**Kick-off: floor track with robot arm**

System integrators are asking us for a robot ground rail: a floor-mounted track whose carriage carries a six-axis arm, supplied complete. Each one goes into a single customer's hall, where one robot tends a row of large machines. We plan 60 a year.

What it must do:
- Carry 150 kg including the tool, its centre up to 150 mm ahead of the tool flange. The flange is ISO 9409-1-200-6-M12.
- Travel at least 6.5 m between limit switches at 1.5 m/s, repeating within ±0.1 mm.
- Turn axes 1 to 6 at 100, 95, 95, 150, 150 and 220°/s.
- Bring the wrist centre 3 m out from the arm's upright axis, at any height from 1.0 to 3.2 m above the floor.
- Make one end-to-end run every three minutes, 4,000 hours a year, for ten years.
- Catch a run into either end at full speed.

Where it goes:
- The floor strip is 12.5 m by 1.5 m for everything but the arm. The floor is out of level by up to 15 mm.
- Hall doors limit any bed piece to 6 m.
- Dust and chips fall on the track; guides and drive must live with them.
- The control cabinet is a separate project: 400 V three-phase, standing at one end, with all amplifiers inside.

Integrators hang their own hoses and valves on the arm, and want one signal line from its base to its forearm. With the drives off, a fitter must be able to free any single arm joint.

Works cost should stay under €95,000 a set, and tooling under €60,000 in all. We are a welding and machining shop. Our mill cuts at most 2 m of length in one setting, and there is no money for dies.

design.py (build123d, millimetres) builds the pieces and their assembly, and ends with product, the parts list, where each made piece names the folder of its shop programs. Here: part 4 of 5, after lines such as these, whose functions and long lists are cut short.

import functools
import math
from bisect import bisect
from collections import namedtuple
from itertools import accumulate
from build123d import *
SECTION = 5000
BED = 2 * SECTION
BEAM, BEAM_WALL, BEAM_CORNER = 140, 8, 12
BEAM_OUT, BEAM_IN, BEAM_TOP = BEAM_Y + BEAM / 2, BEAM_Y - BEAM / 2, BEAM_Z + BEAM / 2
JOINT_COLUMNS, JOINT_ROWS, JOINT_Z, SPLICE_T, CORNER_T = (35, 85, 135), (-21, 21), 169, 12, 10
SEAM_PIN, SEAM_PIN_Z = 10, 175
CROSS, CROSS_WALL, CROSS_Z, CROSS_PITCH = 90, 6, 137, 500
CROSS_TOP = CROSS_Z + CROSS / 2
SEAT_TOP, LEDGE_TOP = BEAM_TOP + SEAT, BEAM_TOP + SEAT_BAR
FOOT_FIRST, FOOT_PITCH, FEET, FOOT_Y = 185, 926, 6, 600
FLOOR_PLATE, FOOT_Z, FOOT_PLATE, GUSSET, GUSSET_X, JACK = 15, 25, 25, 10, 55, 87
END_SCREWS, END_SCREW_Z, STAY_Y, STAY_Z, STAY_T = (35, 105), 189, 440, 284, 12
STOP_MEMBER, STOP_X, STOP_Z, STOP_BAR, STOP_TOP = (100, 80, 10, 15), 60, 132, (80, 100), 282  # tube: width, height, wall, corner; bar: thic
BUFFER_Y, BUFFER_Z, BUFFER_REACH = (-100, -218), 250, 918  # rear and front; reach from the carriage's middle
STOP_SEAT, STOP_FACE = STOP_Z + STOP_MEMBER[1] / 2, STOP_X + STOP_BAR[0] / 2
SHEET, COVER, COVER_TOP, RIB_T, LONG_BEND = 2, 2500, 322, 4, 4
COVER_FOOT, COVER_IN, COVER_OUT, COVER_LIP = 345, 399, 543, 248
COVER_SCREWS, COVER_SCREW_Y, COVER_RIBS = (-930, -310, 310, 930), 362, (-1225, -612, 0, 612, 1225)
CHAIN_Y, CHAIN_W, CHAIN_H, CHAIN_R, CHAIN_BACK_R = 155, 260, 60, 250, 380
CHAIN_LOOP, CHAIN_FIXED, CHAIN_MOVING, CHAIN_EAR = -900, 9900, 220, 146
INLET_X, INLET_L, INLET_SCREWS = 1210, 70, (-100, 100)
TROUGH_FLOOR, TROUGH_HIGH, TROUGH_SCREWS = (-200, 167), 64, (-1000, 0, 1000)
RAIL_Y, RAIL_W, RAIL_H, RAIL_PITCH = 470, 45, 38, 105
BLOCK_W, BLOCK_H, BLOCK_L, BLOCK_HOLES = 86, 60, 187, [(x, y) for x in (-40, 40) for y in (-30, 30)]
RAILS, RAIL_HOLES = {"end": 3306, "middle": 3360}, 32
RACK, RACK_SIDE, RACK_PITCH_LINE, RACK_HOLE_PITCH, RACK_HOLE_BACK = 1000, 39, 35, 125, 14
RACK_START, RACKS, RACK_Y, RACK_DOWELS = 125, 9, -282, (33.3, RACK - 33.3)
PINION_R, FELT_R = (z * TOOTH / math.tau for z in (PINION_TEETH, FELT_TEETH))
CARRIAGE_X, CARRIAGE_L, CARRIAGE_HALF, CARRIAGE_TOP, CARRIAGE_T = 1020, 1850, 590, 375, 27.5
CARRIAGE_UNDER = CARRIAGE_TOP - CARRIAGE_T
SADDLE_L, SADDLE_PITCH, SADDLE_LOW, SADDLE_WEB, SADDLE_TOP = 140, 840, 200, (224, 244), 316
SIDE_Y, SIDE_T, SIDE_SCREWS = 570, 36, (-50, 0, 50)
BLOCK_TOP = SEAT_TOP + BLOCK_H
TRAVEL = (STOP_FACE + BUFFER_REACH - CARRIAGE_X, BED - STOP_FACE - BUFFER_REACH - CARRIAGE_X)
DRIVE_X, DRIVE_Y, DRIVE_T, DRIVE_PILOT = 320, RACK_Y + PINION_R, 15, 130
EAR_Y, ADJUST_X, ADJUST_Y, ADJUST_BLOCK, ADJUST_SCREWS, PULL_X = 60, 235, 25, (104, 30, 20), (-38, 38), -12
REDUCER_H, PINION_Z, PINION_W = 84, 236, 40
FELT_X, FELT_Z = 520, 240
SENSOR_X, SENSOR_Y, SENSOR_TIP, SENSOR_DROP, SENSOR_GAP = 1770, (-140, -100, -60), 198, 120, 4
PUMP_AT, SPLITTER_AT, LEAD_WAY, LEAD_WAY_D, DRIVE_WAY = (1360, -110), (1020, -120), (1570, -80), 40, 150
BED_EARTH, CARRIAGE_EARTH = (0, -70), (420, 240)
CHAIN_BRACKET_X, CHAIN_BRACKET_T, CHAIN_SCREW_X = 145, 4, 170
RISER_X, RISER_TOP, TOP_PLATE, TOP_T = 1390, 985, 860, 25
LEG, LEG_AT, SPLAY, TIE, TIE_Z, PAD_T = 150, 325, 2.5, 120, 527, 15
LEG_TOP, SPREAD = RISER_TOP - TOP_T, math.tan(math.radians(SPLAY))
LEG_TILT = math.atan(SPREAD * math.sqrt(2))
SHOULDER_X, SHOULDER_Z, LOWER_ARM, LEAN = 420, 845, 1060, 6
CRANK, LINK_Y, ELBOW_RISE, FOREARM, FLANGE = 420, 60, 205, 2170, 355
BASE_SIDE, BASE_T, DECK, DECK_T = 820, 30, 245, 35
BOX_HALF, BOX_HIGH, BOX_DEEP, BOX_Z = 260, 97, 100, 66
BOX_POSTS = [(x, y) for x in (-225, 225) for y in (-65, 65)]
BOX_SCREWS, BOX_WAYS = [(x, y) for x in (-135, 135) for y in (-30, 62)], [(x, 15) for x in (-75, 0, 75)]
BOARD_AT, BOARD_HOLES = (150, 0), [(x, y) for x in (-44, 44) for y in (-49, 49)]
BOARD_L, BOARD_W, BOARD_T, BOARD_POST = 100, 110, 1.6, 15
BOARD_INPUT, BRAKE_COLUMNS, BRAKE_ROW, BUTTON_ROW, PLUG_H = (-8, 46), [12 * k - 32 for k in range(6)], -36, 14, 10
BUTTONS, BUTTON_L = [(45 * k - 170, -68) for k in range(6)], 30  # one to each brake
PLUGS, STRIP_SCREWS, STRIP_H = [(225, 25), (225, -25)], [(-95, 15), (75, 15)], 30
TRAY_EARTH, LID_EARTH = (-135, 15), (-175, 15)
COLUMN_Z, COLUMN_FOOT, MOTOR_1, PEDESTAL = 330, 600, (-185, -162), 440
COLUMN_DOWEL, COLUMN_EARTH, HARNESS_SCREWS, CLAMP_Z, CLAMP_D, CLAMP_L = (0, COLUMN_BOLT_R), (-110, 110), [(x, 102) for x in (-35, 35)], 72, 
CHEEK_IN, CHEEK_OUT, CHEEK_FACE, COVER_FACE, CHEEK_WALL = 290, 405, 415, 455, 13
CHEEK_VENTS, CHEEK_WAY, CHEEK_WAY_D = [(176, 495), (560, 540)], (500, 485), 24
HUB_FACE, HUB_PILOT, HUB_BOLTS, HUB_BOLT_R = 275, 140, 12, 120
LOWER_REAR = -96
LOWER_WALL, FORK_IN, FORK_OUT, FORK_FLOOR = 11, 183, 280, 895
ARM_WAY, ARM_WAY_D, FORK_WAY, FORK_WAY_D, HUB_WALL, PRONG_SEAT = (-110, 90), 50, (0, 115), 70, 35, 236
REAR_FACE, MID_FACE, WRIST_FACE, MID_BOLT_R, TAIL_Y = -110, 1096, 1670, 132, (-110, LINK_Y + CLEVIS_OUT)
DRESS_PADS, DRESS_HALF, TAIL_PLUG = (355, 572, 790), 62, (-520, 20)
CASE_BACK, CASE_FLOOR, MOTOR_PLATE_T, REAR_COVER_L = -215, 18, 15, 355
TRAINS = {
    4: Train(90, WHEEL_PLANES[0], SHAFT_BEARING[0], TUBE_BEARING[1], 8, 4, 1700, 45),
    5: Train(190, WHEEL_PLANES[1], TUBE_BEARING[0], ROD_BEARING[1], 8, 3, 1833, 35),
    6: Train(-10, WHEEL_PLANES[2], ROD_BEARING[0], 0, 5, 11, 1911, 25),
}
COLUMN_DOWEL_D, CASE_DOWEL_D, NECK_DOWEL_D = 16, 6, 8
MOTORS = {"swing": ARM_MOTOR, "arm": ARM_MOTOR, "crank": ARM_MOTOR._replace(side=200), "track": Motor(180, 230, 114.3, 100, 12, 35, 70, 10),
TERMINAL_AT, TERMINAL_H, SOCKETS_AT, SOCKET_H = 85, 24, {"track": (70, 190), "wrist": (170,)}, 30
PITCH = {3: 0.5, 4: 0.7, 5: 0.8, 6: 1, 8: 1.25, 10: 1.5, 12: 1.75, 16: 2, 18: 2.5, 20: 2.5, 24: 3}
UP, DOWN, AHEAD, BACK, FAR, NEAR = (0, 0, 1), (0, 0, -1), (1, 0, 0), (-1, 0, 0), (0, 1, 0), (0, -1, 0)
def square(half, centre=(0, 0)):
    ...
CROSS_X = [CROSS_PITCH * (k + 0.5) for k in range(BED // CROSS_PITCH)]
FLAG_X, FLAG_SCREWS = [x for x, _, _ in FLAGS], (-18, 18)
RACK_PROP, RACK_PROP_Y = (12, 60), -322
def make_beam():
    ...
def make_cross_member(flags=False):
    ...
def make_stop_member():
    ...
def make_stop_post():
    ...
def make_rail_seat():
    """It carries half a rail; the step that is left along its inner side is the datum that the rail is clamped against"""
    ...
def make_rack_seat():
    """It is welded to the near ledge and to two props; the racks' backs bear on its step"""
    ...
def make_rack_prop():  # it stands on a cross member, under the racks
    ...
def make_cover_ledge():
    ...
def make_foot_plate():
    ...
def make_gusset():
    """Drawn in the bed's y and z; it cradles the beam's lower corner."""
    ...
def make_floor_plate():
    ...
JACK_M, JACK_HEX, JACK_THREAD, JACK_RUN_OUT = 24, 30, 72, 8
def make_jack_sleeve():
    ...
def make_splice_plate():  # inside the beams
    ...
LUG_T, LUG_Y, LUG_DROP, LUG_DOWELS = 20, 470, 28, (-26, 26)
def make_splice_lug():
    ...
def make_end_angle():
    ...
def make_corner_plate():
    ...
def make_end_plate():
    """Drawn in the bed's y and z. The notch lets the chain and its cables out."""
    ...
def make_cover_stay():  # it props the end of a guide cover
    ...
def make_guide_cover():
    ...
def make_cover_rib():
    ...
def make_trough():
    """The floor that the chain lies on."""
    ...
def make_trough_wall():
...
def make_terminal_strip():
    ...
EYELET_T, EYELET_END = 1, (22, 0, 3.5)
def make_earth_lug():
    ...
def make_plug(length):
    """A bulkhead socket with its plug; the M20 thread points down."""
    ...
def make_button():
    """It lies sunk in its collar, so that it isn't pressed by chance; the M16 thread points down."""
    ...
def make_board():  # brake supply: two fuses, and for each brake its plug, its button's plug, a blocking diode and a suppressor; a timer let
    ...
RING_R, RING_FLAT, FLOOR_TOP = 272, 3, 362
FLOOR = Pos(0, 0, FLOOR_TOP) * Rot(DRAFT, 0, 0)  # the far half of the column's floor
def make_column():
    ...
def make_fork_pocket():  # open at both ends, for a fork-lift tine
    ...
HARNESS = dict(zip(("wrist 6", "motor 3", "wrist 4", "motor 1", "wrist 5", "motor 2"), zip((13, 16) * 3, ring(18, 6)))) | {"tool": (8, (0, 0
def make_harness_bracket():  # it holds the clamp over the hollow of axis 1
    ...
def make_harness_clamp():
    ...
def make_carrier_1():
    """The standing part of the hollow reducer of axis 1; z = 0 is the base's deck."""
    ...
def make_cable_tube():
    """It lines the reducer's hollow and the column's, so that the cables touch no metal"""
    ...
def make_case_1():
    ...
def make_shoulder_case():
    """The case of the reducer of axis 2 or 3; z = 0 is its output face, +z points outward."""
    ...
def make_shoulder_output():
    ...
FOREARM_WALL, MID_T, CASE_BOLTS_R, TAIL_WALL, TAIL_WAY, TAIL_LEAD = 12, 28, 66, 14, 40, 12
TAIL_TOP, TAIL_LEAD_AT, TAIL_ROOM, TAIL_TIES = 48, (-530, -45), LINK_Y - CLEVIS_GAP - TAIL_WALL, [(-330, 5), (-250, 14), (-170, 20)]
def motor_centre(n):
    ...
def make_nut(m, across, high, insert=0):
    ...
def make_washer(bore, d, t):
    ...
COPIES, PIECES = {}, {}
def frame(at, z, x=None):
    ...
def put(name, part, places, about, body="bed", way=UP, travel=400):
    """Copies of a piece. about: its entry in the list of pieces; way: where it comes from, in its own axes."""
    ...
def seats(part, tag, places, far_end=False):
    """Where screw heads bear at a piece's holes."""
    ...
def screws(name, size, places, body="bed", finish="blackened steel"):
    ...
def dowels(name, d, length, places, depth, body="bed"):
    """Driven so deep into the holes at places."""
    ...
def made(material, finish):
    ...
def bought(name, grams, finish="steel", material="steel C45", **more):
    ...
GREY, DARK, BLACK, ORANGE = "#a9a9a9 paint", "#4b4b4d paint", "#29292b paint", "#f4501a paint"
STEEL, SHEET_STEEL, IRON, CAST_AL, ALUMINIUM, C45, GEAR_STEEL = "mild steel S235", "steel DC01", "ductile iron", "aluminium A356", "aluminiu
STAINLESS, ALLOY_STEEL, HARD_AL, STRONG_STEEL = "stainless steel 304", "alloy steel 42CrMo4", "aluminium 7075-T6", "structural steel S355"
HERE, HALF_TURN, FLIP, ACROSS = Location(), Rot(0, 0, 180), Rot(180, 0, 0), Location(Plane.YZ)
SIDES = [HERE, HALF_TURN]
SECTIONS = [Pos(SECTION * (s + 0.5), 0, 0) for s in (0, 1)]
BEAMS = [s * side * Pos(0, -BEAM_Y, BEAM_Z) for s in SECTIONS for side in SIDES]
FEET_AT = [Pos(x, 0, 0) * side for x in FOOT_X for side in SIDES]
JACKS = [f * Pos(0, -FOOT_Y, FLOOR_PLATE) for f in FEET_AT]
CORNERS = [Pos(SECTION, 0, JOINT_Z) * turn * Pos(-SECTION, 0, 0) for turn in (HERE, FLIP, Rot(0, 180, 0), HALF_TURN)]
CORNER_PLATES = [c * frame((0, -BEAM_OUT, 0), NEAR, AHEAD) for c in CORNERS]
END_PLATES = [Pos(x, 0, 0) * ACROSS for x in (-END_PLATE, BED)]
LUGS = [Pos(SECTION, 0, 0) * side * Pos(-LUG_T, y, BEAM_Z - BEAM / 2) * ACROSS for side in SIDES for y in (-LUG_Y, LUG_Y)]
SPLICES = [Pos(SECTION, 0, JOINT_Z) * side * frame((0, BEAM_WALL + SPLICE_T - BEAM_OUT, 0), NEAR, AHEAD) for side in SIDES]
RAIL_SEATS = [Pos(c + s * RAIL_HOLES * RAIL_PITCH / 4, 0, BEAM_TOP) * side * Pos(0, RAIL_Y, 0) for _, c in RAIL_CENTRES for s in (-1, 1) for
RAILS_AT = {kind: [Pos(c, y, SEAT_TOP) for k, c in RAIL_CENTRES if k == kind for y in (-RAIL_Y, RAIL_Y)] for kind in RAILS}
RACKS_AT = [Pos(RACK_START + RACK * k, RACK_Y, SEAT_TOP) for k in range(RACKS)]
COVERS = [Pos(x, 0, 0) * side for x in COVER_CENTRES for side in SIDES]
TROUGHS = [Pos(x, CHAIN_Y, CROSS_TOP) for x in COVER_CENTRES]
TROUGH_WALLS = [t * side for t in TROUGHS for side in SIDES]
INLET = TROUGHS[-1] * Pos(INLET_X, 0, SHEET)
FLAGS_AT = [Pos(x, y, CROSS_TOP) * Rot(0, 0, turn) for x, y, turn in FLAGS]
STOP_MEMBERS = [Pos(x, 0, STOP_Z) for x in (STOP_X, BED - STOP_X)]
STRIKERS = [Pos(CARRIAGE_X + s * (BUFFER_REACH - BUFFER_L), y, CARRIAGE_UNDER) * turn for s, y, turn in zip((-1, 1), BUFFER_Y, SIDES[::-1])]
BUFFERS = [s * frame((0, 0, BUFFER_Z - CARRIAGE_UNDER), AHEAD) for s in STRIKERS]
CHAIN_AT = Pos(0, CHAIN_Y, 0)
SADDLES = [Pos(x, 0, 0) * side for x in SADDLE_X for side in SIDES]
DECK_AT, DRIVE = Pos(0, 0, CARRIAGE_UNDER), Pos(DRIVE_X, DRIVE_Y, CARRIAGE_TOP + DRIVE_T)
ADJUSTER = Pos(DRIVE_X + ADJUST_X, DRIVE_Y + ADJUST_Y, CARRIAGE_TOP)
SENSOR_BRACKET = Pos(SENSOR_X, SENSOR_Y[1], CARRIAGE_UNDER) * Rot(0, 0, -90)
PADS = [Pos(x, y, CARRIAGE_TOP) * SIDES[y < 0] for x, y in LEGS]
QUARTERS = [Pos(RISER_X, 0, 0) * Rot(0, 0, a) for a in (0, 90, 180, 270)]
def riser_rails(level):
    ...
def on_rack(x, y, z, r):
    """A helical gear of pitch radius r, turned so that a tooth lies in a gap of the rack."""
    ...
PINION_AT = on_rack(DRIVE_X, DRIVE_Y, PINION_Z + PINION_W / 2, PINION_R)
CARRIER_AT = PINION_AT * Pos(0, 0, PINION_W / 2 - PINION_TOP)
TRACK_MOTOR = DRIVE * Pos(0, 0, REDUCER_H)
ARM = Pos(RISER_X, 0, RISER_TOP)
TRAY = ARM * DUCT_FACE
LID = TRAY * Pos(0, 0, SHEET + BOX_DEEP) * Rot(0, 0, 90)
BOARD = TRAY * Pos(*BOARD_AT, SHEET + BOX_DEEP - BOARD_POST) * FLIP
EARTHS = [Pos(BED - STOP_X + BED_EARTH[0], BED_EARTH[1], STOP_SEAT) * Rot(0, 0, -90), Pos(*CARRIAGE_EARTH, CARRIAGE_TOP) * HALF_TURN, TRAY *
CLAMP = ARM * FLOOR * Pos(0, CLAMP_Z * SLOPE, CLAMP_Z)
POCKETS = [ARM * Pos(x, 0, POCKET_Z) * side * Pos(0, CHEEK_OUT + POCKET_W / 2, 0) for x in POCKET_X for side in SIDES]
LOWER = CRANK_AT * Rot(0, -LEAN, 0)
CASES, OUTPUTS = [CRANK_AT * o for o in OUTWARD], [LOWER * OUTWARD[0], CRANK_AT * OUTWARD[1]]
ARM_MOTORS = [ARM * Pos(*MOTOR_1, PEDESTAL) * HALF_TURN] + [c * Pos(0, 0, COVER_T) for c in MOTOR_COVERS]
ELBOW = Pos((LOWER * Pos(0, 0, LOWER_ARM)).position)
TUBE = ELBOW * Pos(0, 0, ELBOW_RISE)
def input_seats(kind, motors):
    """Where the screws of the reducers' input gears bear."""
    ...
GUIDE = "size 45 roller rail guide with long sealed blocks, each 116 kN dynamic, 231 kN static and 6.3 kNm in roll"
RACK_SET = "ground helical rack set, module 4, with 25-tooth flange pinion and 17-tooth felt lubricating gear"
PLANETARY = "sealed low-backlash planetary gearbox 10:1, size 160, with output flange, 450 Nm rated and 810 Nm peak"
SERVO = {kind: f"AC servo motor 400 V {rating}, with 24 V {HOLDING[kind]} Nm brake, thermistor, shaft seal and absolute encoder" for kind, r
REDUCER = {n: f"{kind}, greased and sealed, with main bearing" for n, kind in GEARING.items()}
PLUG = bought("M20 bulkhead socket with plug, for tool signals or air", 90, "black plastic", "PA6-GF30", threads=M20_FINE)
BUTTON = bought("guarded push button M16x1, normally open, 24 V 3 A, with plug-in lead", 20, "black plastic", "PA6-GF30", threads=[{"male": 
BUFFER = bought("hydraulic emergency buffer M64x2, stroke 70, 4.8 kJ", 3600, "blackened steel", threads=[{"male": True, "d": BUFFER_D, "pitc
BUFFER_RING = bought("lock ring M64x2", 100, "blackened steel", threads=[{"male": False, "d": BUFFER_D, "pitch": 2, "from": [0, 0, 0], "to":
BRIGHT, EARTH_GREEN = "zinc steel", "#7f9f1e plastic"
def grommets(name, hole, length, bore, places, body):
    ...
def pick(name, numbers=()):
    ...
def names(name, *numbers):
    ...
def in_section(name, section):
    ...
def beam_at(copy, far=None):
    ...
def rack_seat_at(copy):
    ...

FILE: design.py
def joins():
    # MAG fillets; bed sections, carriage plate and riser are stress-relieved before they are machined, which their steps leave out
    # Socket screws are 12.9, the others 10.9; all of them, and the bumper's stud, are set with thread-locker, which is not listed as glue
    welds = [(c.name, beam_at(c, far)) for name in ("Cross member", "Flag member", "Stop member") for c in COPIES[name] for far in (0, 1)]
    welds += [pair for k in (1, 2) for pair in ((f"Stop post-{k}", f"Stop member-{k}"), (f"Striker-{k}", "Carriage plate-1"))]
    welds += [(c.name, beam_at(c)) for name in ("Rail seat", "Splice lug") for c in COPIES[name]]
    welds += [(c.name, beam_at(c, k // 2 % 2)) for k, c in enumerate(COPIES["Gusset"])]
    welds += [(c.name, beam_at(c, 1 - k % 2)) for k, c in enumerate(COPIES["Cover ledge"])]
    welds += [(c.name, f"Cover ledge-{2 + 2 * (c.place.position.X > SECTION)}") for c in COPIES["Rack seat"]]
    members = sorted(COPIES["Cross member"] + COPIES["Flag member"], key=lambda c: c.place.position.X)
    welds += [(prop.name, other) for prop, member in zip(COPIES["Rack prop"], members) for other in (member.name, rack_seat_at(prop))]
    welds += [(name, f"Foot plate-{k // 2 + 1}") for k, name in enumerate(names("Gusset"))]
    welds += [(name, f"Guide cover-{k // len(COVER_RIBS) + 1}") for k, name in enumerate(names("Cover rib"))]
    for k in range(4):
        leg = f"Riser leg-{k + 1}"
        welds += [(leg, "Riser top-1"), (leg, f"Riser pad-{k + 1}"), (f"Upper riser rail-{k + 1}", "Riser top-1")]
        welds += [(leg, f"{level} riser rail-{(k + side) % 4 + 1}") for level in ("Upper", "Lower") for side in (1, 2)]
    welds += [("Rear wall-1", "Rear cover-1")]
    presses = [
        *((name, "Riser top-1") for name in names("Dowel")),
        *((name, "Carriage plate-1") for name in names("Riser dowel")),
        *((name, f"Splice lug-{k // 2 + 1}") for k, name in enumerate(names("Splice dowel"))),
        *((name, f"Splice plate-{k}") for k, name in enumerate(names("Seam pin"), 1)),
        ("Pinion dowel-1", "Planet carrier-1"), ("Column dowel-1", "Swing case-1"), ("Harness clamp-1", "Harness bracket-1"),
        *((c.name, rack_seat_at(c)) for c in COPIES["Rack dowel"]),
        *((name, "Wrist cheek-1") for name in names("Cheek dowel")),
        *((name, wall) for kind, wall in (("Deck", "Carriage plate-1"), ("Box", "Base-1"), ("Cheek", "Column-1"), ("Arm", "Lower arm-1"), ("Tail", "Forearm-1")) for name in names(f"{kind} grommet")),
        ("Crank inner ring-1", "Crank-1"), ("Elbow pin-1", "Forearm-1"),
        *((name, "Link-1") for name in names("Eye outer ring")),
        *((name, "Elbow pin-1") for name in names("Elbow inner ring")),
        *((name, "Lower arm-1") for name in names("Elbow seal")),
        *((name, "Outer shaft-1") for name in names("Shaft inner ring")),  # a light push fit, which the shaft slides through
        *((name, "Gear case-1") for name in names("Case dowel") + names("Case seal")),
        ("Tail outer ring-1", "Motor plate-1"),
    ]
    bonded = [(name, f"{shaft} shaft-1") for kind, shaft in (("Tube", "Middle"), ("Rod", "Inner")) for name in names(f"{kind} inner ring") + names(f"{shaft} steady ring")] + [("Turn input-1", "Cross shaft-1")]  # retaining compound
    snaps = [(name, "Link-1") for name in names("Eye circlip")]
    return [[a, b, kind] for kind, pairs in (("weld", welds), ("press", presses), ("glue", bonded), ("snap", snaps)) for a, b in pairs]


def fit(name, *numbers, way=None, travel=None):
    """One step for each way that the copies come from."""
    ways = {}
    for c in pick(name, numbers):
        ways.setdefault(way or c.way, []).append(c)
    return [{"put": [c.name for c in copies], "from": w, "travel": travel or copies[0].travel} for w, copies in ways.items()]


def round_flange(name):
    """Screws between two flanges are brought in from the side."""
    outward = lambda c: Vector(0, c.place.position.Y, c.place.position.Z - TUBE.position.Z)
    return [{"put": [c.name], "path": [tuple(Vector(c.way) * (c.travel + 18)), tuple(outward(c))]} for c in COPIES[name]]


def unit(way, travel, *copies):
    return [{"put": list(copies), "from": way, "travel": travel}]


def bearing(kind, number, way, travel):
    return unit(way, travel, f"{kind} outer ring-{number}", f"{kind} inner ring-{number}")


def each(*pieces):
    return [step for name in pieces for step in fit(name)]


def aside(name, steps, way=UP, travel=400, path=None):
    """Built on the bench, then brought in as one."""
    return [{"group": name, "steps": steps}, {"put": [f"@{name}"]} | ({"path": path} if path else {"from": way, "travel": travel})]


def bed_order():
    def section(s):
        steps = fit("Beam", 2 * s + 1)
        for name in ("Cross member", "Flag member", "Rack prop", "Stop member", "Stop post"):
            steps += fit(name, *in_section(name, s))
        steps += fit("Beam", 2 * s + 2)
        for name in ("Rail seat", "Cover ledge", "Rack seat", "Splice lug", "Gusset", "Foot plate", "Jack nut", "Jack sleeve"):
            steps += fit(name, *in_section(name, s))
        return steps

    steps = fit("Floor plate") + aside("rear section", section(0)) + fit("Splice plate", way=AHEAD, travel=200) + fit("Splice screw", *in_section("Splice screw", 0))
    steps += aside("front section", section(1), AHEAD, 200) + fit("Splice screw", *in_section("Splice screw", 1))
    steps += each("Splice dowel", "Draw bolt", "Draw nut", "Seam pin", "Hold-down screw", "End angle", "Corner plate", "Corner screw", "Middle rail", "End rail", "Rail screw")
    steps += [step for k in range(RACKS) for step in fit("Rack", k + 1)]
    steps += each("Rack screw", "Rack dowel", "Guide block", "Saddle", "Block screw") + fit("Earth lug", 1) + fit("Earth screw", 1)
    for k, way in enumerate((BACK, AHEAD)):
        steps += aside(f"end {k + 1}", fit("End plate", k + 1) + fit("Cover stay", 2 * k + 1, 2 * k + 2) + fit("Stay screw", 2 * k + 1, 2 * k + 2), way, 120)
    steps += fit("End screw")
    ribs = len(COVER_RIBS)
    for k in range(len(COVERS)):
        steps += aside(f"cover {k + 1}", fit("Guide cover", k + 1) + fit("Cover rib", *range(ribs * k + 1, ribs * k + ribs + 1)))
    steps += fit("Cover screw") + fit("Trough", 1, 2, 3) + aside("inlet", fit("Trough", 4) + each("Inlet", "Inlet screw"))
    return steps + each("Trough wall", "Trough screw", "Flag", "Flag screw")


# A reducer's input gear is screwed to its motor's shaft on the bench, and goes in and comes out with the motor.
def carriage_order():
    steps = fit("Side block") + aside("deck", each("Carriage plate", "Striker", "Buffer", "Buffer ring", "Sensor bracket", "Sensor", "Distributor", "Underside screw"))
    steps += each("Carriage screw", "Deck grommet", "Pump", "Pump screw") + fit("Earth lug", 2) + fit("Earth screw", 2)
    steps += unit(FAR, 100, "Felt axle-1", "Felt gear-1") + fit("Felt screw")
    drive_steps = unit(UP, 300, "Planetary case-1", "Planet carrier-1") + each("Drive plate", "Planetary screw", "Pinion dowel", "Track pinion", "Pinion screw")
    drive_steps += aside("track motor", unit(UP, 100, "Track motor-1", "Track rotor-1") + each("Sun gear", "Sun gear screw"), UP, 110) + fit("Track motor screw")
    steps += aside("track drive", drive_steps, path=[(0, 9, 0), (0, 0, 200)])
    steps += each("Drive washer", "Drive screw", "Adjusting block", "Adjuster screw", "Pull screw", "Push screw", "Chain bracket")
    steps += [{"put": names("Drag chain"), "in_place": "threaded"}] + each("Chain anchor screw", "Chain screw")
    return steps + aside("riser", each("Riser top", "Riser leg", "Upper riser rail", "Lower riser rail", "Riser pad", "Dowel")) + each("Riser dowel", "Riser bolt")


def shoulder_order():
    steps = each("Base", "Base screw", "Hatch", "Hatch screw")
    steps += aside("box", each("Box tray", "Box post") + fit("Tray screw", 1, 2, 3, 4), COPIES["Box tray"][0].way) + fit("Tray screw", 5, 6, 7, 8)
    steps += fit("Box grommet") + fit("Earth lug", 3) + fit("Earth screw", 3)
    lid = each("Box lid", "Board post") + fit("Board screw", 1, 2, 3, 4) + fit("Brake board") + fit("Board screw", 5, 6, 7, 8) + each("Terminal strip", "Strip screw", "Base plug", "Plug nut", "Release button", "Button nut")
    lid += fit("Earth screw", 4) + fit("Earth lug", 4) + fit("Earth nut")
    steps += aside("lid", lid, COPIES["Box lid"][0].way) + fit("Lid screw")
    steps += aside("reducer 1", unit(UP, 100, "Swing case-1", "Swing carrier-1", "Cable tube-1") + fit("Column dowel"), UP, 100) + fit("Carrier screw")
    steps += aside("column", each("Column", "Fork pocket", "Pocket bolt", "Cheek grommet")) + each("Column screw", "Harness bracket", "Harness screw", "Harness clamp")
    steps += fit("Earth lug", 5) + fit("Earth screw", 5)
    steps += aside("motor 1", unit(UP, 120, "Swing motor-1", "Swing rotor-1") + each("Swing input", "Swing input screw"), UP, 180) + fit("Swing motor screw", travel=440)
    link = fit("Link") + bearing("Eye", 1, NEAR, 60) + bearing("Eye", 2, NEAR, 60) + each("Eye circlip", "Link spacer")
    arm = each("Lower arm", "Fitting screw", "Arm grommet", "Bumper") + aside("crank", fit("Crank") + bearing("Crank", 1, NEAR, 40), FAR, 300) + aside("link", link, UP, 200) + fit("Link pin", 1) + fit("Pin screw", 1)
    steps += aside("lower arm", arm, UP, 600)
    for k, way in enumerate((NEAR, FAR)):
        steps += unit(way, 160, *(f"Shoulder {part}-{k + 1}" for part in ("case", "output")))
    steps += each("Case screw", "Hub screw")
    for k, (way, motor) in enumerate(((NEAR, "Arm {}-1"), (FAR, "Crank {}-1"))):
        motor_steps = unit(way, 100, motor.format("motor"), motor.format("rotor")) + fit("Shoulder input", k + 1) + fit("Shoulder input screw", k + 1)
        motor_steps += fit("Motor cover", k + 1) + fit("Shoulder motor screw", *range(4 * k + 1, 4 * k + 5))
        steps += aside(f"motor {k + 2}", motor_steps, way, 140)
    return steps + fit("Motor cover screw")


def forearm_order():
    steps = each("Forearm", "Elbow pin", "Elbow spacer", "Elbow seal") + bearing("Elbow", 1, NEAR, 60) + bearing("Elbow", 2, FAR, 60) + each("Elbow shim", "Elbow cap", "Cap screw")
    steps += fit("Link pin", 2) + fit("Pin screw", 2) + each("Tail plug", "Tail grommet") + bearing("Shaft", 1, BACK, 40) + aside("gear case", each("Gear case", "Case seal", "Case dowel", "Oil plug"), BACK, 100) + fit("Gear case screw") + bearing("Shaft", 2, AHEAD, 40)
    steadies = lambda shaft: [step for pair in zip(names(f"{shaft} steady"), names(f"{shaft} steady ring")) for step in unit(BACK, 2100, *pair)]
    steps += aside("shaft 4", each("Outer shaft", "Wheel spacer") + fit("Wide key", 1) + fit("Outer wheel") + fit("Wheel set screw", 1) + fit("Outer thrust bearing"), BACK, 2000)
    steps += aside("shaft 5", fit("Middle shaft") + steadies("Middle") + bearing("Tube", 1, BACK, 100) + fit("Wide key", 2) + fit("Middle wheel") + fit("Wheel set screw", 2) + fit("Middle thrust bearing"), BACK, 2200)
    steps += aside("shaft 6", fit("Inner shaft") + steadies("Inner") + bearing("Rod", 1, BACK, 100) + each("Narrow key", "Inner wheel") + fit("Wheel set screw", 3) + fit("Tail shim"), BACK, 2300)
    steps += aside("motor plate", fit("Motor plate") + bearing("Tail", 1, AHEAD, 30), BACK, 100) + fit("Motor plate screw")
    for k, size in enumerate(("Long", "Middle", "Short"), 1):
        steps += aside(f"motor {k + 3}", unit(BACK, 100, f"Wrist motor-{k}", f"Wrist rotor-{k}") + fit(f"{size} pinion") + fit("Pinion set screw", k), BACK, 120)
    steps += fit("Wrist motor screw") + aside("rear cover", each("Rear cover", "Rear wall")) + fit("Rear cover screw")
    return steps + fit("Extension") + round_flange("Extension screw")


def wrist_order():
    cheek = each("Wrist cheek", "Cheek dowel")
    for end in ("Rear", "Front"):
        cheek += unit(FAR, 80, *(f"{end} bevel {part}-1" for part in ("case", "input", "output")))
    neck = unit(BACK, 100, "Roll case-1", "Roll output-1", "Roll input-1") + fit("Wrist body", way=AHEAD, travel=40) + fit("Roll output screw")
    steps = fit("Wrist housing") + unit(AHEAD, 250, "Turn case-1", "Turn output-1", "Turn input-1") + fit("Turn case screw")
    steps += aside("cross shaft", fit("Cross shaft") + fit("Cross key", 2), NEAR, 120)
    steps += unit(NEAR, 130, "Bend case-1", "Bend output-1", "Bend input-1") + fit("Bend output screw")
    steps += aside("cheek", cheek + fit("Bevel screw"), NEAR, 80) + fit("Bend case screw") + aside("neck", neck, FAR, 250) + fit("Cheek screw")
    pulleys = [aside(f"pulley {k}", pulley + fit("Pulley set screw", k), NEAR, 80) for k, pulley in enumerate([*(fit("Pulley", k) for k in (1, 2, 3)), fit("Bend pulley")], 1)]
    steps += pulleys[0] + pulleys[3] + [{"put": names("Long belt"), "in_place": "wound"}, {"put": names("Cross key", 1), "path": [(6, 0, 0), (0, -30, 0)]}]
    steps += pulleys[1] + pulleys[2] + [{"put": names("Short belt"), "in_place": "wound"}] + each("Cheek cover", "Cheek cover screw", "Wrist cap", "Wrist cap screw")
    return aside("wrist", steps, AHEAD, 320) + round_flange("Roll case screw") + each("Tool flange", "Flange screw")


def order():
    return bed_order() + carriage_order() + shoulder_order() + forearm_order() + wrist_order()


# ======================================================================== cables


def run(body, place, *points):
    return [(body, (place * Pos(*p)).position) for p in points]


def cable(d, route, finish="black rubber"):
    """Through the points, heading at each from the one before to the one after."""
    at = [p for _, p in route]
    ways = [((at[min(k + 1, len(at) - 1)] - p).normalized() if k + 1 < len(at) else Vector()) + ((p - at[k - 1]).normalized() if k else Vector()) for k, p in enumerate(at)]
    return {"d": d, "finish": finish, "through": [[body, tuple(p), tuple(way.normalized())] for (body, p), way in zip(route, ways)]}


def through_chain(y):
    """From the inlet along the trough and round the loop, which is tied to the carriage though it travels at half its speed"""
    lying = [(INLET.position.X - INLET_L / 2, y, CHAIN_LOW), (CHAIN_LOOP + TRAVEL[1] + 200, y, CHAIN_LOW)]
    loop = [(CHAIN_LOOP - CHAIN_R * math.sin(a), y, CHAIN_LOW + CHAIN_R * (1 - math.cos(a))) for a in (k * math.pi / 6 for k in range(7))]
    return run("bed", HERE, *lying) + run("carriage", HERE, (CHAIN_LOOP + 60, y, CHAIN_LOW), *loop, *((x, y, z) for x, z in chain_bends()[3:]), (CHAIN_MOVING, y, CHAIN_END))


def to_lug(body, place):
    x, y, z = EYELET_END
    return run(body, place, (x + 15, y, z + 1), EYELET_END)


def earth_leads():
    bed, carriage, base, lid, column = EARTHS
    x, y = bed.position.X, CHAIN_Y - CHAIN_W / 2
    over_trough = [(x, y + 25, CHAIN_LOW + 12), (x, y + 10, CHAIN_LOW + 42), (x, y - 45, CROSS_TOP + TROUGH_HIGH + 12), (x, -100, 235), (x, -130, 195)]
    strip_end = STRIP_SCREWS[0][0] - 10
    routes = [
        run("bed", HERE, *over_trough) + to_lug("bed", bed),
        through_chain(CARRIAGE_EARTH[1]) + to_lug("carriage", carriage),
        run("carriage", TRAY, (strip_end, 30, STRIP_FACE + 8), (-160, 30, STRIP_FACE), (-195, 20, 35)) + to_lug("carriage", base),
        run("carriage", TRAY, (strip_end, LID_EARTH[1], STRIP_FACE + 22)) + to_lug("carriage", lid),
        from_box(1, 13, 12) + to_clamp("earth") + run("column", ARM, (-5, 50, 480), (-20, 135, 465), (-35, 140, 400), (-55, 115, 372)) + to_lug("column", column),
    ]
    return [cable(5, route, EARTH_GREEN) for route in routes]


def track_cables():  # leads and hoses are tied down by adhesive clips, which are left undrawn
    socket_y, floor, under = DRIVE_Y + MOTORS["track"].side / 2 + SOCKET_H, CARRIAGE_TOP + 6, CARRIAGE_UNDER - 12
    found = []
    for d, y, z in zip((14, 9), (50, 68), (TRACK_MOTOR.position.Z + z for z in SOCKETS_AT["track"])):
        found.append(cable(d, through_chain(y) + run("carriage", HERE, (DRIVE_X - 40, y, CHAIN_END + 25), (DRIVE_X, y - 30, z - 45), (DRIVE_X, socket_y + 50, z), (DRIVE_X, socket_y, z))))
    (x0, y0), (px, py), (sx, sy) = LEAD_WAY, PUMP_AT, SPLITTER_AT
    down = lambda dy: [(x0, y0 + dy, z) for z in (CARRIAGE_TOP + 12, CARRIAGE_TOP + 3, CARRIAGE_UNDER, CARRIAGE_UNDER - 8)]
    along = lambda y: through_chain(y) + run("carriage", HERE, (CHAIN_MOVING + 200, y - 10, floor + 4), (CHAIN_MOVING + 400, y - 30, floor), (px - 480, y - 50, floor), (px - 330, y - 55, floor), (px - 250, y - 60, floor + 3))
    top = CARRIAGE_UNDER - SENSOR_DROP + 26
    for k, y in enumerate(SENSOR_Y):
        dy = 6 * k - 3
        end = [(x0 - 90, dy - 5, floor + 10), (x0 - 25, y0 + dy + 20, floor + 40), *down(dy), (x0 + 40, y0 + dy, under - 30), (SENSOR_X - 40, y, top + 45), (SENSOR_X - 6, y, top + 28), (SENSOR_X, y, top)]
        found.append(cable(5, along(93 + 8 * k) + run("carriage", HERE, *end)))
    found.append(cable(5, along(85) + run("carriage", HERE, (px - 130, py + 30, floor + 25), (px - 100, py, floor + 44), (px - 78, py, floor + 44))))
    hose = [(px + 78, py, floor + 44), (px + 130, py + 5, floor + 48), (x0 - 25, y0 - 12, floor + 42), *down(-9.5), (x0 - 40, y0 - 20, under - 28), (x0 - 150, sy, under), (sx + 15, sy, under)]
    found.append(cable(6, run("carriage", HERE, *hose), "clear"))
    found.append(cable(4, run("carriage", HERE, (sx - 15, sy - 50, under), (sx - 150, FELT_Y, under), (FELT_X + 15, FELT_Y, under)), "clear"))
    for k, x in enumerate(SADDLE_X):
        inward = 1 if k < 2 else -1
        beside = x + inward * (BLOCK_L / 2 + 25)
        for s in (-1, 1):
            start = [(sx + 10 * (k - 1), sy + s * 62, under), (sx + 10 * (k - 1), s * 280, under), (beside, s * 400, under)]
            round_lip = [(beside, s * 540, under), (beside, s * 562, COVER_TOP - 8), (beside, s * 562, COVER_LIP + 4), (beside, s * COVER_OUT, COVER_LIP - 14), (beside, s * 524, COVER_LIP + 6), (beside, s * BLOCK_SIDE, BLOCK_TOP - 16), (x + inward * BLOCK_L / 2, s * (BLOCK_SIDE - 14), BLOCK_TOP - 12)]
            found.append(cable(4, run("carriage", HERE, *start, *round_lip), "clear"))
    return found


STRIP_FACE = SHEET + BOX_DEEP - STRIP_H


def from_box(way, across, rise, start=None):
    """From the terminal strip through one of the three ways, and along the duct."""
    x, y = BOX_WAYS[way][0] + across, BOX_WAYS[way][1] + rise
    return run("carriage", TRAY, *(start or [(max(min(x, 80), -100), y, STRIP_FACE)]), (x, y, 20), (x, y, 6), (x, y, -30), (x, y, -200))


def to_clamp(name):
    """Down into the riser and up the hollow of axis 1: the cables hang free for 1.5 m, and twist over that length."""
    x, y = HARNESS[name][1]
    r = 80 + x
    hanging = [(r * math.cos(a) - 80, y, -175 - r * math.sin(a)) for a in (k * math.pi / 4 for k in range(4, -1, -1))]
    turning = [(x, y, z) for z in (-CLAMP_L - 25, -CLAMP_L, 3, 15)]
    return run("carriage", ARM, (-250 - x, y, 78), (-178 - x, y, 50), (-160 - x, y, -20), *hanging, (x, y, DECK - 50)) + run("column", CLAMP, *turning)


def box_leads():
    """From the brake board to the terminal strip and to the buttons."""
    face, found = STRIP_H - BOARD_POST, []
    leads = [(7, (-105, 4, face), BOARD_INPUT)]
    leads += [(3.5, (-85 - 6 * k, -35, face), (x, BRAKE_ROW)) for k, x in enumerate(BRAKE_COLUMNS)]
    leads += [(3.5, (a - BOARD_AT[0], -b, BUTTON_L - SHEET - BOARD_POST), (x, BUTTON_ROW)) for (a, b), x in zip(BUTTONS, BRAKE_COLUMNS)]
    for k, (d, (a, b, c), (x, y)) in enumerate(leads):
        arch = ((a + x) / 2, (b + y) / 2, 48 + 2 * k)
        found.append(cable(d, run("carriage", BOARD, (a, b, c), (a, b, c + 10), arch, (x + 1, y, face + 10), (x + 1, y, PLUG_H)), "grey plastic"))
    return found

def arm_cables():
    found = []
    for d, y, across, rise in ((28, 150, -8, 0), (12, 190, 13, 8), (14, 215, 12, -8)):  # power, signals, brakes
        x, lane = RISER_X - 110 - rise, 75 - across
        along = [(RISER_X - 700, y, CARRIAGE_TOP + 22), (RISER_X - 280, y - 50, CARRIAGE_TOP + 30), (x, lane, TIE_Z + 30), (x, lane, RISER_TOP - 30), (RISER_X - 180, lane, RISER_TOP + 65 + rise)]
        found.append(cable(d, through_chain(y) + run("carriage", HERE, *along) + from_box(0, across, rise)[::-1]))
    box = (0, -MOTORS["arm"].side / 2 - TERMINAL_H, TERMINAL_AT)
    to_motor = run("column", ARM, (-45, 15, 505), (-100, 45, 528), (-160, 35, PEDESTAL + TERMINAL_AT)) + run("column", ARM_MOTORS[0], box)
    found.append(cable(HARNESS["motor 1"][0], from_box(1, 0, 10) + to_clamp("motor 1") + to_motor))
    (x, z), outside = CHEEK_WAY, COVER_FACE + TERMINAL_AT
    for n, s, kind, lane in ((2, -1, "arm", -50), (3, 1, "crank", -25)):  # along the floor, beside the crank's sweep
        across = [(35, lane / 2, 500), (95, lane, 495), (160, lane, 420), (250, lane, FLOOR_TOP + 20), (x - 90, lane, FLOOR_TOP + 35), (x - 10, lane + s * 50, z - 35), *((x, s * y, z) for y in (CHEEK_IN - 80, CHEEK_IN, CHEEK_OUT + 3, CHEEK_OUT + 25))]
        to_box = [((x + SHOULDER_X) / 2, s * (outside - 15), z + 60), (SHOULDER_X, s * outside, z + 150), (SHOULDER_X, s * outside, SHOULDER_Z - MOTORS[kind].side / 2 - TERMINAL_H)]
        found.append(cable(HARNESS[f"motor {n}"][0], from_box(1, -s * 9, -6) + to_clamp(f"motor {n}") + run("column", ARM, *across, *to_box)))
    socket_x, drop = CASE_BACK - MOTOR_PLATE_T - SOCKETS_AT["wrist"][0], MOTORS["wrist"].side / 2 + SOCKET_H
    to_4, to_5, to_6 = ([(socket_x, y, ELBOW_RISE + z - drop - below) for below in (20, 0)] for y, z in map(motor_centre, TRAINS))
    into_tail = [(*TAIL_LEAD_AT, TAIL_TOP + rise) for rise in (18, 3, -TAIL_WALL - 6)] + [(TAIL_PLUG[0], y, TAIL_PLUG[1] - 8 * k) for k, y in ((1, -70), (0, TAIL_Y[0] + 14))]
    ends = {
        "wrist 5": [(-300, 126, 25), (-300, 90, 76), (-315, 0, 82), (-325, -90, 72), (-340, -135, 30), (-380, -135, 22), *to_5],
        "wrist 4": [(-335, 140, 30), (-350, 85, 88), (-390, 15, 140), *to_4],
        "wrist 6": [(-385, 145, 10), *to_6],
        "tool": [(-450, 160, 10), (-520, 125, 70), (-530, 20, 95), *into_tail],
    }
    # A loop under the shoulder's hub, 1.2 m long, rolls as axis 2 turns; one of 0.7 m hangs beside the tail for the elbow.
    # Both are free between their ties, though their points are listed with the links
    shoulder_loop = [(175, 480), (255, 410), (360, 402), (440, 490), (360, 578), (250, 620)]
    elbow_loop = [(-70, 965), (-150, 940), (-205, 850), (-270, 795)]
    for k, (name, end) in enumerate(ends.items()):
        a, b = square(7)[k]
        lane, outer = ARM_WAY[0] + 14 * k - 21, 126 + 14 * k
        x, y = HARNESS[name][1]
        plug = [(*PLUGS[0], SHEET + BOX_DEEP - 14), (PLUGS[0][0] - 20, 40, 50), (150, 60, 45), (BOX_WAYS[2][0] + a + 18, BOX_WAYS[2][1] + b + 12, 48)] if name == "tool" else None
        route = from_box(2, a, b, plug) + to_clamp(name) + run("column", ARM, (x + 22, y - 25, 530), (95, lane + 20, 548), *((u, lane, v) for u, v in shoulder_loop))
        route += run("lower arm", LOWER, (-265, lane, -80), (-245, lane, 40), *((u, ARM_WAY[0] + b, ARM_WAY[1] - a) for u in (LOWER_REAR - 55, LOWER_REAR - 7, LOWER_REAR + 17)))
        route += run("lower arm", LOWER, (a, ARM_WAY[0] + b + 15, 220), *((FORK_WAY[0] + a, FORK_WAY[1] + 10 + b, z) for z in (700, FORK_FLOOR + 15)), (a - 25, outer, FORK_FLOOR + 52), *((u, outer, v) for u, v in elbow_loop))
        found.append(cable(HARNESS[name][0], route + run("forearm", ELBOW, (-320, outer, -210), (-330, outer, -60), *end)))
    return found + box_leads()


def cables():
    return track_cables() + arm_cables() + earth_leads()


if __name__ == "__main__":
    assembly = Compound(children=[
        *put("Beam", make_beam(), BEAMS, made(STEEL, GREY), way=NEAR),  # Beam
        *put("Cross member", make_cross_member(), [Pos(x, 0, CROSS_Z) for x in CROSS_X if x not in FLAG_X], made(STEEL, GREY)),  # Cross member
        *put("Flag member", make_cross_member(True), [Pos(x, 0, CROSS_Z) for x in FLAG_X], made(STEEL, GREY)),  # Flag member
        *put("Stop member", make_stop_member(), STOP_MEMBERS, made(STEEL, GREY)),  # Stop member
        *put("Stop post", make_stop_post(), [m * Pos(0, y, STOP_SEAT - STOP_Z) for m, y in zip(STOP_MEMBERS, BUFFER_Y)], made(STEEL, GREY)),  # Stop post
        *put("Rail seat", make_rail_seat(), RAIL_SEATS, made(STEEL, GREY)),  # Rail seat
        *put("Rack prop", make_rack_prop(), [Pos(x, RACK_PROP_Y, CROSS_TOP) for x in CROSS_X], made(STEEL, GREY)),  # Rack prop
        *put("Rack seat", make_rack_seat(), [Pos(RACK * (k + 0.5), 0, BEAM_TOP) for k in range(BED // RACK)], made(STEEL, GREY)),  # Rack seat
        *put("Cover ledge", make_cover_ledge(), [s * side * Pos(0, 0, BEAM_TOP) for s in SECTIONS for side in SIDES], made(STEEL, GREY)),  # Cover ledge
        *put("Splice lug", make_splice_lug(), LUGS, made(STEEL, GREY), way=NEAR),  # Splice lug
        *put("Gusset", make_gusset(), [f * Pos(s * GUSSET_X, 0, 0) * ACROSS for f in FEET_AT for s in (-1, 1)], made(STEEL, GREY), way=BACK),  # Gusset
        *put("Foot plate", make_foot_plate(), [f * Pos(0, -FOOT_Y, FOOT_Z) for f in FEET_AT], made(STEEL, GREY), way=NEAR),  # Foot plate
        *put("Floor plate", make_floor_plate(), [f * Pos(0, -FOOT_Y, 0) for f in FEET_AT], made(STEEL, "#8c8c8c paint")),  # Floor plate
        *put("Jack sleeve", make_jack_sleeve(), JACKS, made(C45, BRIGHT) | {"threads": [{"male": True, "d": JACK_M, "pitch": PITCH[JACK_M], "from": [0, 0, 0], "to": [0, 0, JACK_THREAD - JACK_RUN_OUT]}]}, travel=60),  # Jack sleeve
        *put("Jack nut", make_nut(24, 36, 12), [j * Pos(0, 0, FOOT_Z + FOOT_PLATE - FLOOR_PLATE) for j in JACKS], {"bought": "ISO4035 M24", "finish": BRIGHT}),  # Jack nut
        *screws("Hold-down screw", "ISO4762 M12x100", seats(make_jack_sleeve(), "hold", JACKS), finish=BRIGHT),  # Hold-down screw
        *put("Splice plate", make_splice_plate(), SPLICES, made(STEEL, BRIGHT)),  # Splice plate
        *dowels("Seam pin", SEAM_PIN, 20, seats(make_splice_plate(), "seam", SPLICES), SPLICE_T),  # Seam pin
        *dowels("Splice dowel", 12, 2 * LUG_T, seats(make_splice_lug(), "dowel", LUGS[:2]), LUG_T),  # Splice dowel
        *screws("Splice screw", "ISO7380 M10x20", [s for s in seats(make_beam(), "joint", BEAMS) if abs(s.position.X - SECTION) < 200], finish=BRIGHT),  # Splice screw
        *screws("Draw bolt", "ISO4017 M16x65", seats(make_splice_lug(), "draw", LUGS[2:], True), finish=BRIGHT),  # Draw bolt
        *put("Draw nut", make_nut(16, 24, 14.8, 4.8), seats(make_splice_lug(), "draw", LUGS[:2], True), {"bought": "ISO7040 M16", "finish": BRIGHT}, travel=30),  # Draw nut
        *put("End angle", make_end_angle(), [c * Pos(0, BEAM_WALL - BEAM_OUT, 0) for c in CORNERS], made(STEEL, BRIGHT), way=BACK),  # End angle
        *put("Corner plate", make_corner_plate(), CORNER_PLATES, made(STEEL, "#b8b8b8 paint")),  # Corner plate
        *screws("Corner screw", "ISO7380 M10x30", seats(make_corner_plate(), "joint", CORNER_PLATES)),  # Corner screw
        *put("End plate", make_end_plate(), END_PLATES, made(STEEL, GREY), way=FAR),  # End plate
        *screws("End screw", "ISO7380 M10x20", seats(make_end_plate(), "angle", END_PLATES[0], True) + seats(make_end_plate(), "angle", END_PLATES[1]), finish=BRIGHT),  # End screw
        *put("Cover stay", make_cover_stay(), [frame((x, s * STAY_Y, STAY_Z), way, side) for x, way, side in ((0, AHEAD, FAR), (BED, BACK, NEAR)) for s in (-1, 1)], made(STEEL, BRIGHT)),  # Cover stay
        *screws("Stay screw", "ISO7380 M10x20", seats(make_end_plate(), "stay", END_PLATES[0], True) + seats(make_end_plate(), "stay", END_PLATES[1])),  # Stay screw
        *put("End rail", make_rail("end"), RAILS_AT["end"], bought(GUIDE, 34300)),  # End rail
        *put("Middle rail", make_rail("middle"), RAILS_AT["middle"], bought(GUIDE, 34900)),  # Middle rail
        *screws("Rail screw", "ISO4762 M12x35", [s for kind in RAILS for s in seats(make_rail(kind), "seat", RAILS_AT[kind])]),  # Rail screw
        *put("Rack", make_rack(), RACKS_AT, bought(RACK_SET, 10200), way=FAR, travel=60),  # Rack
        *screws("Rack screw", "ISO4762 M10x40", seats(make_rack(), "seat", RACKS_AT)),  # Rack screw
        *dowels("Rack dowel", 10, 50, seats(make_rack(), "dowel", RACKS_AT), 52),  # Rack dowel
        *put("Guide cover", make_guide_cover(), COVERS, made(SHEET_STEEL, "#bcbcbc paint")),  # Guide cover
        *put("Cover rib", make_cover_rib(), [c * Pos(x, COVER_IN - SHEET / 2, LEDGE_TOP + SHEET) * ACROSS for c in COVERS for x in COVER_RIBS], made(STEEL, "#8c8c8c paint"), way=FAR),  # Cover rib
        *screws("Cover screw", "ISO7380 M6x12", seats(make_guide_cover(), "foot", COVERS), finish=BRIGHT),  # Cover screw
        *put("Trough", make_trough(), TROUGHS, made(SHEET_STEEL, "#8c8c8c paint")),  # Trough
        *put("Trough wall", make_trough_wall(), TROUGH_WALLS, made(SHEET_STEEL, "#8c8c8c paint")),  # Trough wall
        *screws("Trough screw", "ISO7380 M6x12", seats(make_trough_wall(), "foot", TROUGH_WALLS), finish=BRIGHT),  # Trough screw
        *put("Inlet", make_inlet(), INLET, bought("modular heavy-duty socket 630 V 40 A, with power, encoder and signal inserts and earth", 1400, "#454547 paint", "aluminium A380")),  # Inlet
        *screws("Inlet screw", "ISO7380 M6x12", seats(make_trough(), "inlet", TROUGHS[-1]), finish=BRIGHT),  # Inlet screw
        *put("Flag", make_flag(), FLAGS_AT, made(STEEL, BRIGHT)),  # Flag
        *screws("Flag screw", "ISO4762 M6x12", seats(make_flag(), "foot", FLAGS_AT)),  # Flag screw
        *put("Drag chain", make_chain(), CHAIN_AT, bought("self-guiding drag chain 260 x 60 for gliding travel, bend radius 250, with comb plates, reverse bend links and strain-relief end brackets", 52000, "#454547 plastic", "PA6-GF30")),  # Drag chain
        *screws("Chain anchor screw", "ISO4762 M6x70", seats(make_chain(), "fixed", CHAIN_AT)),  # Chain anchor screw
        *screws("Chain screw", "ISO4762 M8x25", seats(make_chain(), "moving", CHAIN_AT), "carriage"),  # Chain screw
        *put("Guide block", make_guide_block(), [Pos(x, y, SEAT_TOP) for x in SADDLE_X for y in (RAIL_Y, -RAIL_Y)], bought(GUIDE, 3500), "carriage", BACK, 2100),  # Guide block
        *put("Saddle", make_saddle(), SADDLES, made(STRONG_STEEL, GREY), "carriage"),  # Saddle
        *screws("Block screw", "ISO4762 M10x25", seats(make_saddle(), "block", SADDLES), "carriage"),  # Block screw
        *put("Side block", make_side_block(), [s * Pos(0, SIDE_Y, SADDLE_WEB[1]) for s in SADDLES], made(STEEL, GREY), "carriage"),  # Side block
        *put("Carriage plate", make_carriage_plate(), DECK_AT, made(STEEL, DARK), "carriage"),  # Carriage plate
        *screws("Carriage screw", "ISO4762 M12x140", seats(make_carriage_plate(), "side", DECK_AT), "carriage"),  # Carriage screw
        *put("Striker", make_striker(), STRIKERS, made(STEEL, DARK), "carriage", DOWN),  # Striker
        *put("Buffer", make_buffer(), BUFFERS, BUFFER, "carriage", travel=160),  # Buffer
        *put("Buffer ring", make_lock_ring(), [b * end for b in BUFFERS for end in (HERE, Pos(0, 0, -STOP_BAR[0]) * FLIP)], BUFFER_RING, "carriage", travel=120),  # Buffer ring
        *grommets("Deck grommet", LEAD_WAY_D, 27, 30, Pos(*LEAD_WAY, CARRIAGE_TOP), "carriage"),  # Deck grommet
        *put("Sensor bracket", make_sensor_bracket(), SENSOR_BRACKET, made(STEEL, BRIGHT), "carriage", DOWN),  # Sensor bracket
        *put("Sensor", make_sensor(), seats(make_sensor_bracket(), "sensor", SENSOR_BRACKET), bought("inductive switch M18x1, 24 V PNP, 8 mm", 70, "nickel", "brass C360", threads=[{"male": True, "d": 18, "pitch": 1, "from": [0, 0, 0], "to": [0, 0, -26]}]), "carriage", travel=40),  # Sensor
        *put("Pump", make_pump(), Pos(*PUMP_AT, CARRIAGE_TOP), bought("grease pump 24 V 10 W, 400 cm3", 1500, "black plastic", "PA6-GF30"), "carriage"),  # Pump
        *screws("Pump screw", "ISO4762 M6x20", seats(make_pump(), "carriage", Pos(*PUMP_AT, CARRIAGE_TOP)), "carriage"),  # Pump screw
        *put("Distributor", make_splitter(), Pos(*SPLITTER_AT, CARRIAGE_UNDER), bought("progressive grease distributor, 7 outlets", 700, "brass", "brass C360"), "carriage", DOWN),  # Distributor
        *screws("Underside screw", "ISO4762 M6x25", seats(make_carriage_plate(), "under", DECK_AT), "carriage"),  # Underside screw
        *put("Felt axle", make_felt_axle(), Pos(FELT_X, FELT_Y, FELT_Z + 15), bought(RACK_SET, 520), "carriage", FAR, 100),  # Felt axle
        *put("Felt gear", make_felt_gear(), on_rack(FELT_X, FELT_Y, FELT_Z + 15, FELT_R), bought(RACK_SET, 50, "#d8d0b8 plastic", "felt"), "felt gear"),  # Felt gear
        *screws("Felt screw", "ISO4762 M10x30", seats(make_carriage_plate(), "felt", DECK_AT), "carriage"),  # Felt screw
        *put("Chain bracket", make_chain_bracket(), Pos(CHAIN_BRACKET_X, CHAIN_Y, CARRIAGE_TOP), made(STEEL, GREY), "carriage"),  # Chain bracket
        *put("Drive plate", make_drive_plate(), DRIVE * Pos(0, 0, -DRIVE_T), made(STEEL, "blackened steel"), "carriage", DOWN),  # Drive plate
        *put("Drive washer", make_washer(13, 24, 2.5), seats(make_drive_plate(), "carriage", DRIVE * Pos(0, 0, -DRIVE_T)), {"bought": "ISO7089 M12", "finish": "blackened steel"}, "carriage", travel=20),  # Drive washer
        *screws("Drive screw", "ISO4762 M12x40", seats(make_drive_plate(), "carriage", DRIVE * Pos(0, 0, 2.5 - DRIVE_T)), "carriage"),  # Drive screw
        *put("Adjusting block", make_adjusting_block(), ADJUSTER, made(STEEL, BRIGHT), "carriage"),  # Adjusting block
        *screws("Adjuster screw", "ISO4762 M10x25", seats(make_adjusting_block(), "carriage", ADJUSTER), "carriage"),  # Adjuster screw
        *screws("Pull screw", "ISO4762 M8x65", seats(make_adjusting_block(), "pull", ADJUSTER), "carriage"),  # Pull screw
        *screws("Push screw", "ISO4017 M8x60", seats(make_adjusting_block(), "push", ADJUSTER * Pos(0, EAR_Y - ADJUST_Y + ADJUST_BLOCK[1] / 2 - 60, 0)), "carriage"),  # Push screw
        *put("Planetary case", make_planetary(), DRIVE, bought(PLANETARY, 11500, BLACK), "carriage"),  # Planetary case
        *put("Planet carrier", make_planet_carrier(), CARRIER_AT, bought(PLANETARY, 6500), "pinion"),  # Planet carrier
        *put("Sun gear", make_input_gear("track", 56, REDUCER_H + 5), TRACK_MOTOR, bought(PLANETARY, 900), "track rotor", DOWN, 100),  # Sun gear
        *screws("Sun gear screw", "ISO4762 M8x30", input_seats("track", [TRACK_MOTOR]), "track rotor"),  # Sun gear screw
        *screws("Planetary screw", "ISO4762 M10x20", seats(make_drive_plate(), "reducer", DRIVE * Pos(0, 0, -DRIVE_T)), "carriage"),  # Planetary screw
        *put("Track pinion", make_track_pinion(), PINION_AT, bought(RACK_SET, 2300, material=GEAR_STEEL), "pinion", DOWN, 60),  # Track pinion
        *dowels("Pinion dowel", 10, 30, seats(make_planet_carrier(), "dowel", CARRIER_AT), 15, "pinion"),  # Pinion dowel
        *screws("Pinion screw", "ISO4762 M10x60", seats(make_track_pinion(), "flange", PINION_AT), "pinion"),  # Pinion screw
        *put("Track motor", make_motor("track"), TRACK_MOTOR, bought(SERVO["track"], 21000, "#48534f paint"), "carriage"),  # Track motor
        *put("Track rotor", make_rotor("track"), TRACK_MOTOR, bought(SERVO["track"], 7000), "track rotor"),  # Track rotor
        *screws("Track motor screw", "ISO4762 M12x40", seats(make_motor("track"), "flange", TRACK_MOTOR), "carriage"),  # Track motor screw
        *put("Riser pad", make_riser_pad(), PADS, made(STEEL, "#bcbcbc paint"), "carriage", DOWN),  # Riser pad
        *put("Riser leg", make_riser_leg(), [q * Pos(LEG_AT, LEG_AT, LEG_TOP) * Location((0, 0, 0), (1, -1, 0), math.degrees(LEG_TILT)) for q in QUARTERS], made(STEEL, "#bcbcbc paint"), "carriage", DOWN),  # Riser leg
        *put("Upper riser rail", make_riser_rail("upper"), riser_rails("upper"), made(STEEL, "#bcbcbc paint"), "carriage", NEAR),  # Upper riser rail
        *put("Lower riser rail", make_riser_rail("lower"), riser_rails("lower"), made(STEEL, "#bcbcbc paint"), "carriage", NEAR),  # Lower riser rail
        *put("Riser top", make_riser_top(), ARM, made(STEEL, "#bcbcbc paint"), "carriage"),  # Riser top
        *screws("Riser bolt", "ISO4017 M16x35", seats(make_riser_pad(), "carriage", PADS), "carriage", BRIGHT),  # Riser bolt
        *dowels("Riser dowel", 16, 40, seats(make_riser_pad(), "dowel", PADS), 40, "carriage"),  # Riser dowel
        *dowels("Dowel", 16, 40, seats(make_riser_top(), "dowel", ARM), 16, "carriage"),  # Dowel
        *put("Base", make_base(), ARM, made(IRON, "#353537 paint"), "carriage"),  # Base
        *screws("Base screw", "ISO4762 M20x50", seats(make_base(), "anchor", ARM), "carriage"),  # Base screw
        *put("Hatch", make_hatch(), ARM * HATCH_FACE, made(STEEL, DARK), "carriage"),  # Hatch
        *screws("Hatch screw", "ISO7380 M6x16", seats(make_hatch(), "base", ARM * HATCH_FACE), "carriage"),  # Hatch screw
        *put("Box tray", make_box_tray(), TRAY, made(SHEET_STEEL, BLACK), "carriage"),  # Box tray
        *put("Box post", make_post(6, BOX_DEEP, 10), [TRAY * Pos(x, y, SHEET) for x, y in BOX_POSTS], bought("hexagon spacer M6 x 100", 55, BRIGHT), "carriage"),  # Box post
        *screws("Tray screw", "ISO7380 M6x12", seats(make_box_tray(), "post", TRAY) + seats(make_box_tray(), "base", TRAY), "carriage"),  # Tray screw
        *grommets("Box grommet", BOX_WAY_D, 20, 45, seats(make_box_tray(), "ways", TRAY), "carriage"),  # Box grommet
        *put("Earth lug", make_earth_lug(), EARTHS, bought("ring terminal M6 for the earth, with toothed face", 4, "tin", "copper"), ["bed", *["carriage"] * 3, "column"], travel=30),  # Earth lug
        *screws("Earth screw", "ISO7380 M6x12", [e * Pos(0, 0, EYELET_T) for e in EARTHS[:3]] + seats(make_box_lid(), "earth", LID) + [EARTHS[4] * Pos(0, 0, EYELET_T)], ["bed", *["carriage"] * 3, "column"], BRIGHT),  # Earth screw
        *put("Earth nut", make_nut(6, 10, 5.2, 1.8), EARTHS[3] * Pos(0, 0, EYELET_T), {"bought": "ISO7040 M6", "finish": BRIGHT}, "carriage", travel=20),  # Earth nut
        *put("Box lid", make_box_lid(), LID, made(SHEET_STEEL, DARK), "carriage"),  # Box lid
        *screws("Lid screw", "ISO7380 M6x12", seats(make_box_lid(), "post", LID), "carriage"),  # Lid screw
        *put("Board post", make_post(3, BOARD_POST, 5.5), seats(make_box_lid(), "board", LID, True), bought("hexagon spacer M3 x 15", 3, "brass", "brass C360"), "carriage", travel=30),  # Board post
        *put("Brake board", make_board(), BOARD, made("FR4", "green"), "carriage", travel=30),  # Brake board
        *screws("Board screw", "ISO4762 M3x6", seats(make_box_lid(), "board", LID) + seats(make_board(), "post", BOARD), "carriage"),  # Board screw
        *put("Terminal strip", make_terminal_strip(), TRAY * Pos(0, 0, SHEET + BOX_DEEP), bought("plug-in terminal strip 630 V 41 A, for six motors, their encoders and earth", 420, "grey plastic", "PA6 V0"), "carriage", DOWN, 60),  # Terminal strip
        *screws("Strip screw", "ISO7380 M5x12", seats(make_box_lid(), "strip", LID), "carriage"),  # Strip screw
        *put("Base plug", make_plug(200), seats(make_box_lid(), "plug", LID), PLUG, "carriage", travel=30),  # Base plug
        *put("Plug nut", make_nut(20, 26, 6), seats(make_box_lid(), "plug", LID, True), bought("lock nut M20x1.5", 10, "nickel", "brass C360", threads=[{"male": False, "d": 20, "pitch": 1.5, "from": [0, 0, 0], "to": [0, 0, 6]}]), "carriage", travel=20),  # Plug nut
        *put("Release button", make_button(), seats(make_box_lid(), "button", LID), BUTTON, "carriage", travel=40),  # Release button
        *put("Button nut", make_nut(16, 19, 4), seats(make_box_lid(), "button", LID, True), bought("lock nut M16x1", 3, "nickel", "brass C360", threads=[{"male": False, "d": 16, "pitch": 1, "from": [0, 0, 0], "to": [0, 0, 4]}]), "carriage", travel=35),  # Button nut
        *put("Swing carrier", make_carrier_1(), ARM * Pos(0, 0, DECK), bought(REDUCER[1], 62000), "carriage"),  # Swing carrier
        *put("Cable tube", make_cable_tube(), ARM * Pos(0, 0, DECK), bought(REDUCER[1], 650, "white plastic", "PA6"), "carriage"),  # Cable tube
        *put("Swing case", make_case_1(), ARM * Pos(0, 0, DECK), bought(REDUCER[1], 84000, DARK), "column"),  # Swing case
        *put("Swing input", make_input_gear("swing", 60, PEDESTAL - DECK - 41), ARM_MOTORS[0], bought(REDUCER[1], 2400), "rotor 1", DOWN, 100),  # Swing input
        *screws("Swing input screw", "ISO4762 M12x80", input_seats("swing", ARM_MOTORS[:1]), "rotor 1"),  # Swing input screw
        *screws("Carrier screw", "ISO4762 M16x90", seats(make_carrier_1(), "base", ARM * Pos(0, 0, DECK)), "carriage"),  # Carrier screw
        *put("Column", make_column(), ARM, made(IRON, ORANGE), "column"),  # Column
        *screws("Column screw", "ISO4762 M16x45", seats(make_column(), "swing", ARM), "column"),  # Column screw
        *dowels("Column dowel", COLUMN_DOWEL_D, 40, seats(make_case_1(), "dowel", ARM * Pos(0, 0, DECK)), 22, "column"),  # Column dowel
        *put("Harness bracket", make_harness_bracket(), ARM * FLOOR, made(STEEL, BRIGHT), "column", travel=60),  # Harness bracket
        *screws("Harness screw", "ISO4762 M8x16", seats(make_harness_bracket(), "floor", ARM * FLOOR), "column"),  # Harness screw
        *put("Harness clamp", make_harness_clamp(), CLAMP, bought("split clamping grommet 64 x 20, for eight cables", 60, "black rubber", "rubber EPDM"), "column", travel=30),  # Harness clamp

        *put("Fork pocket", make_fork_pocket(), POCKETS, made(STRONG_STEEL, DARK), "column", FAR),  # Fork pocket
        *screws("Pocket bolt", "ISO4762 M16x30", seats(make_fork_pocket(), "column", POCKETS, True), "column"),  # Pocket bolt
        *grommets("Cheek grommet", CHEEK_WAY_D, CHEEK_OUT - CHEEK_IN - 2, 18, seats(make_column(), "way -1", ARM) + seats(make_column(), "way 1", ARM), "column"),  # Cheek grommet
        *put("Swing motor", make_motor("swing"), ARM_MOTORS[0], bought(SERVO["swing"], 30000, DARK), "column"),  # Swing motor
        *put("Swing rotor", make_rotor("swing"), ARM_MOTORS[0], bought(SERVO["swing"], 11000), "rotor 1"),  # Swing rotor
        *put("Arm motor", make_motor("arm"), ARM_MOTORS[1], bought(SERVO["arm"], 30000, DARK), "column"),  # Arm motor
        *put("Arm rotor", make_rotor("arm"), ARM_MOTORS[1], bought(SERVO["arm"], 11000), "rotor 2"),  # Arm rotor
        *put("Crank motor", make_motor("crank"), ARM_MOTORS[2], bought(SERVO["crank"], 28000, DARK), "column"),  # Crank motor
        *put("Crank rotor", make_rotor("crank"), ARM_MOTORS[2], bought(SERVO["crank"], 10000), "rotor 3"),  # Crank rotor
        *screws("Swing motor screw", "ISO4762 M12x40", seats(make_motor("swing"), "flange", ARM_MOTORS[0]), "column"),  # Swing motor screw
        *put("Shoulder case", make_shoulder_case(), CASES, bought(REDUCER[2], 32000, DARK), "column"),  # Shoulder case
        *put("Shoulder output", make_shoulder_output(), OUTPUTS, bought(REDUCER[2], 68000, DARK), ["lower arm", "crank"]),  # Shoulder output
        *put("Shoulder input", make_input_gear("arm", 60, COVER_FACE - HUB_FACE - 61), ARM_MOTORS[1:], bought(REDUCER[2], 1600), ["rotor 2", "rotor 3"], DOWN, 100),  # Shoulder input
        *screws("Shoulder input screw", "ISO4762 M12x50", input_seats("arm", ARM_MOTORS[1:]), ["rotor 2", "rotor 3"]),  # Shoulder input screw
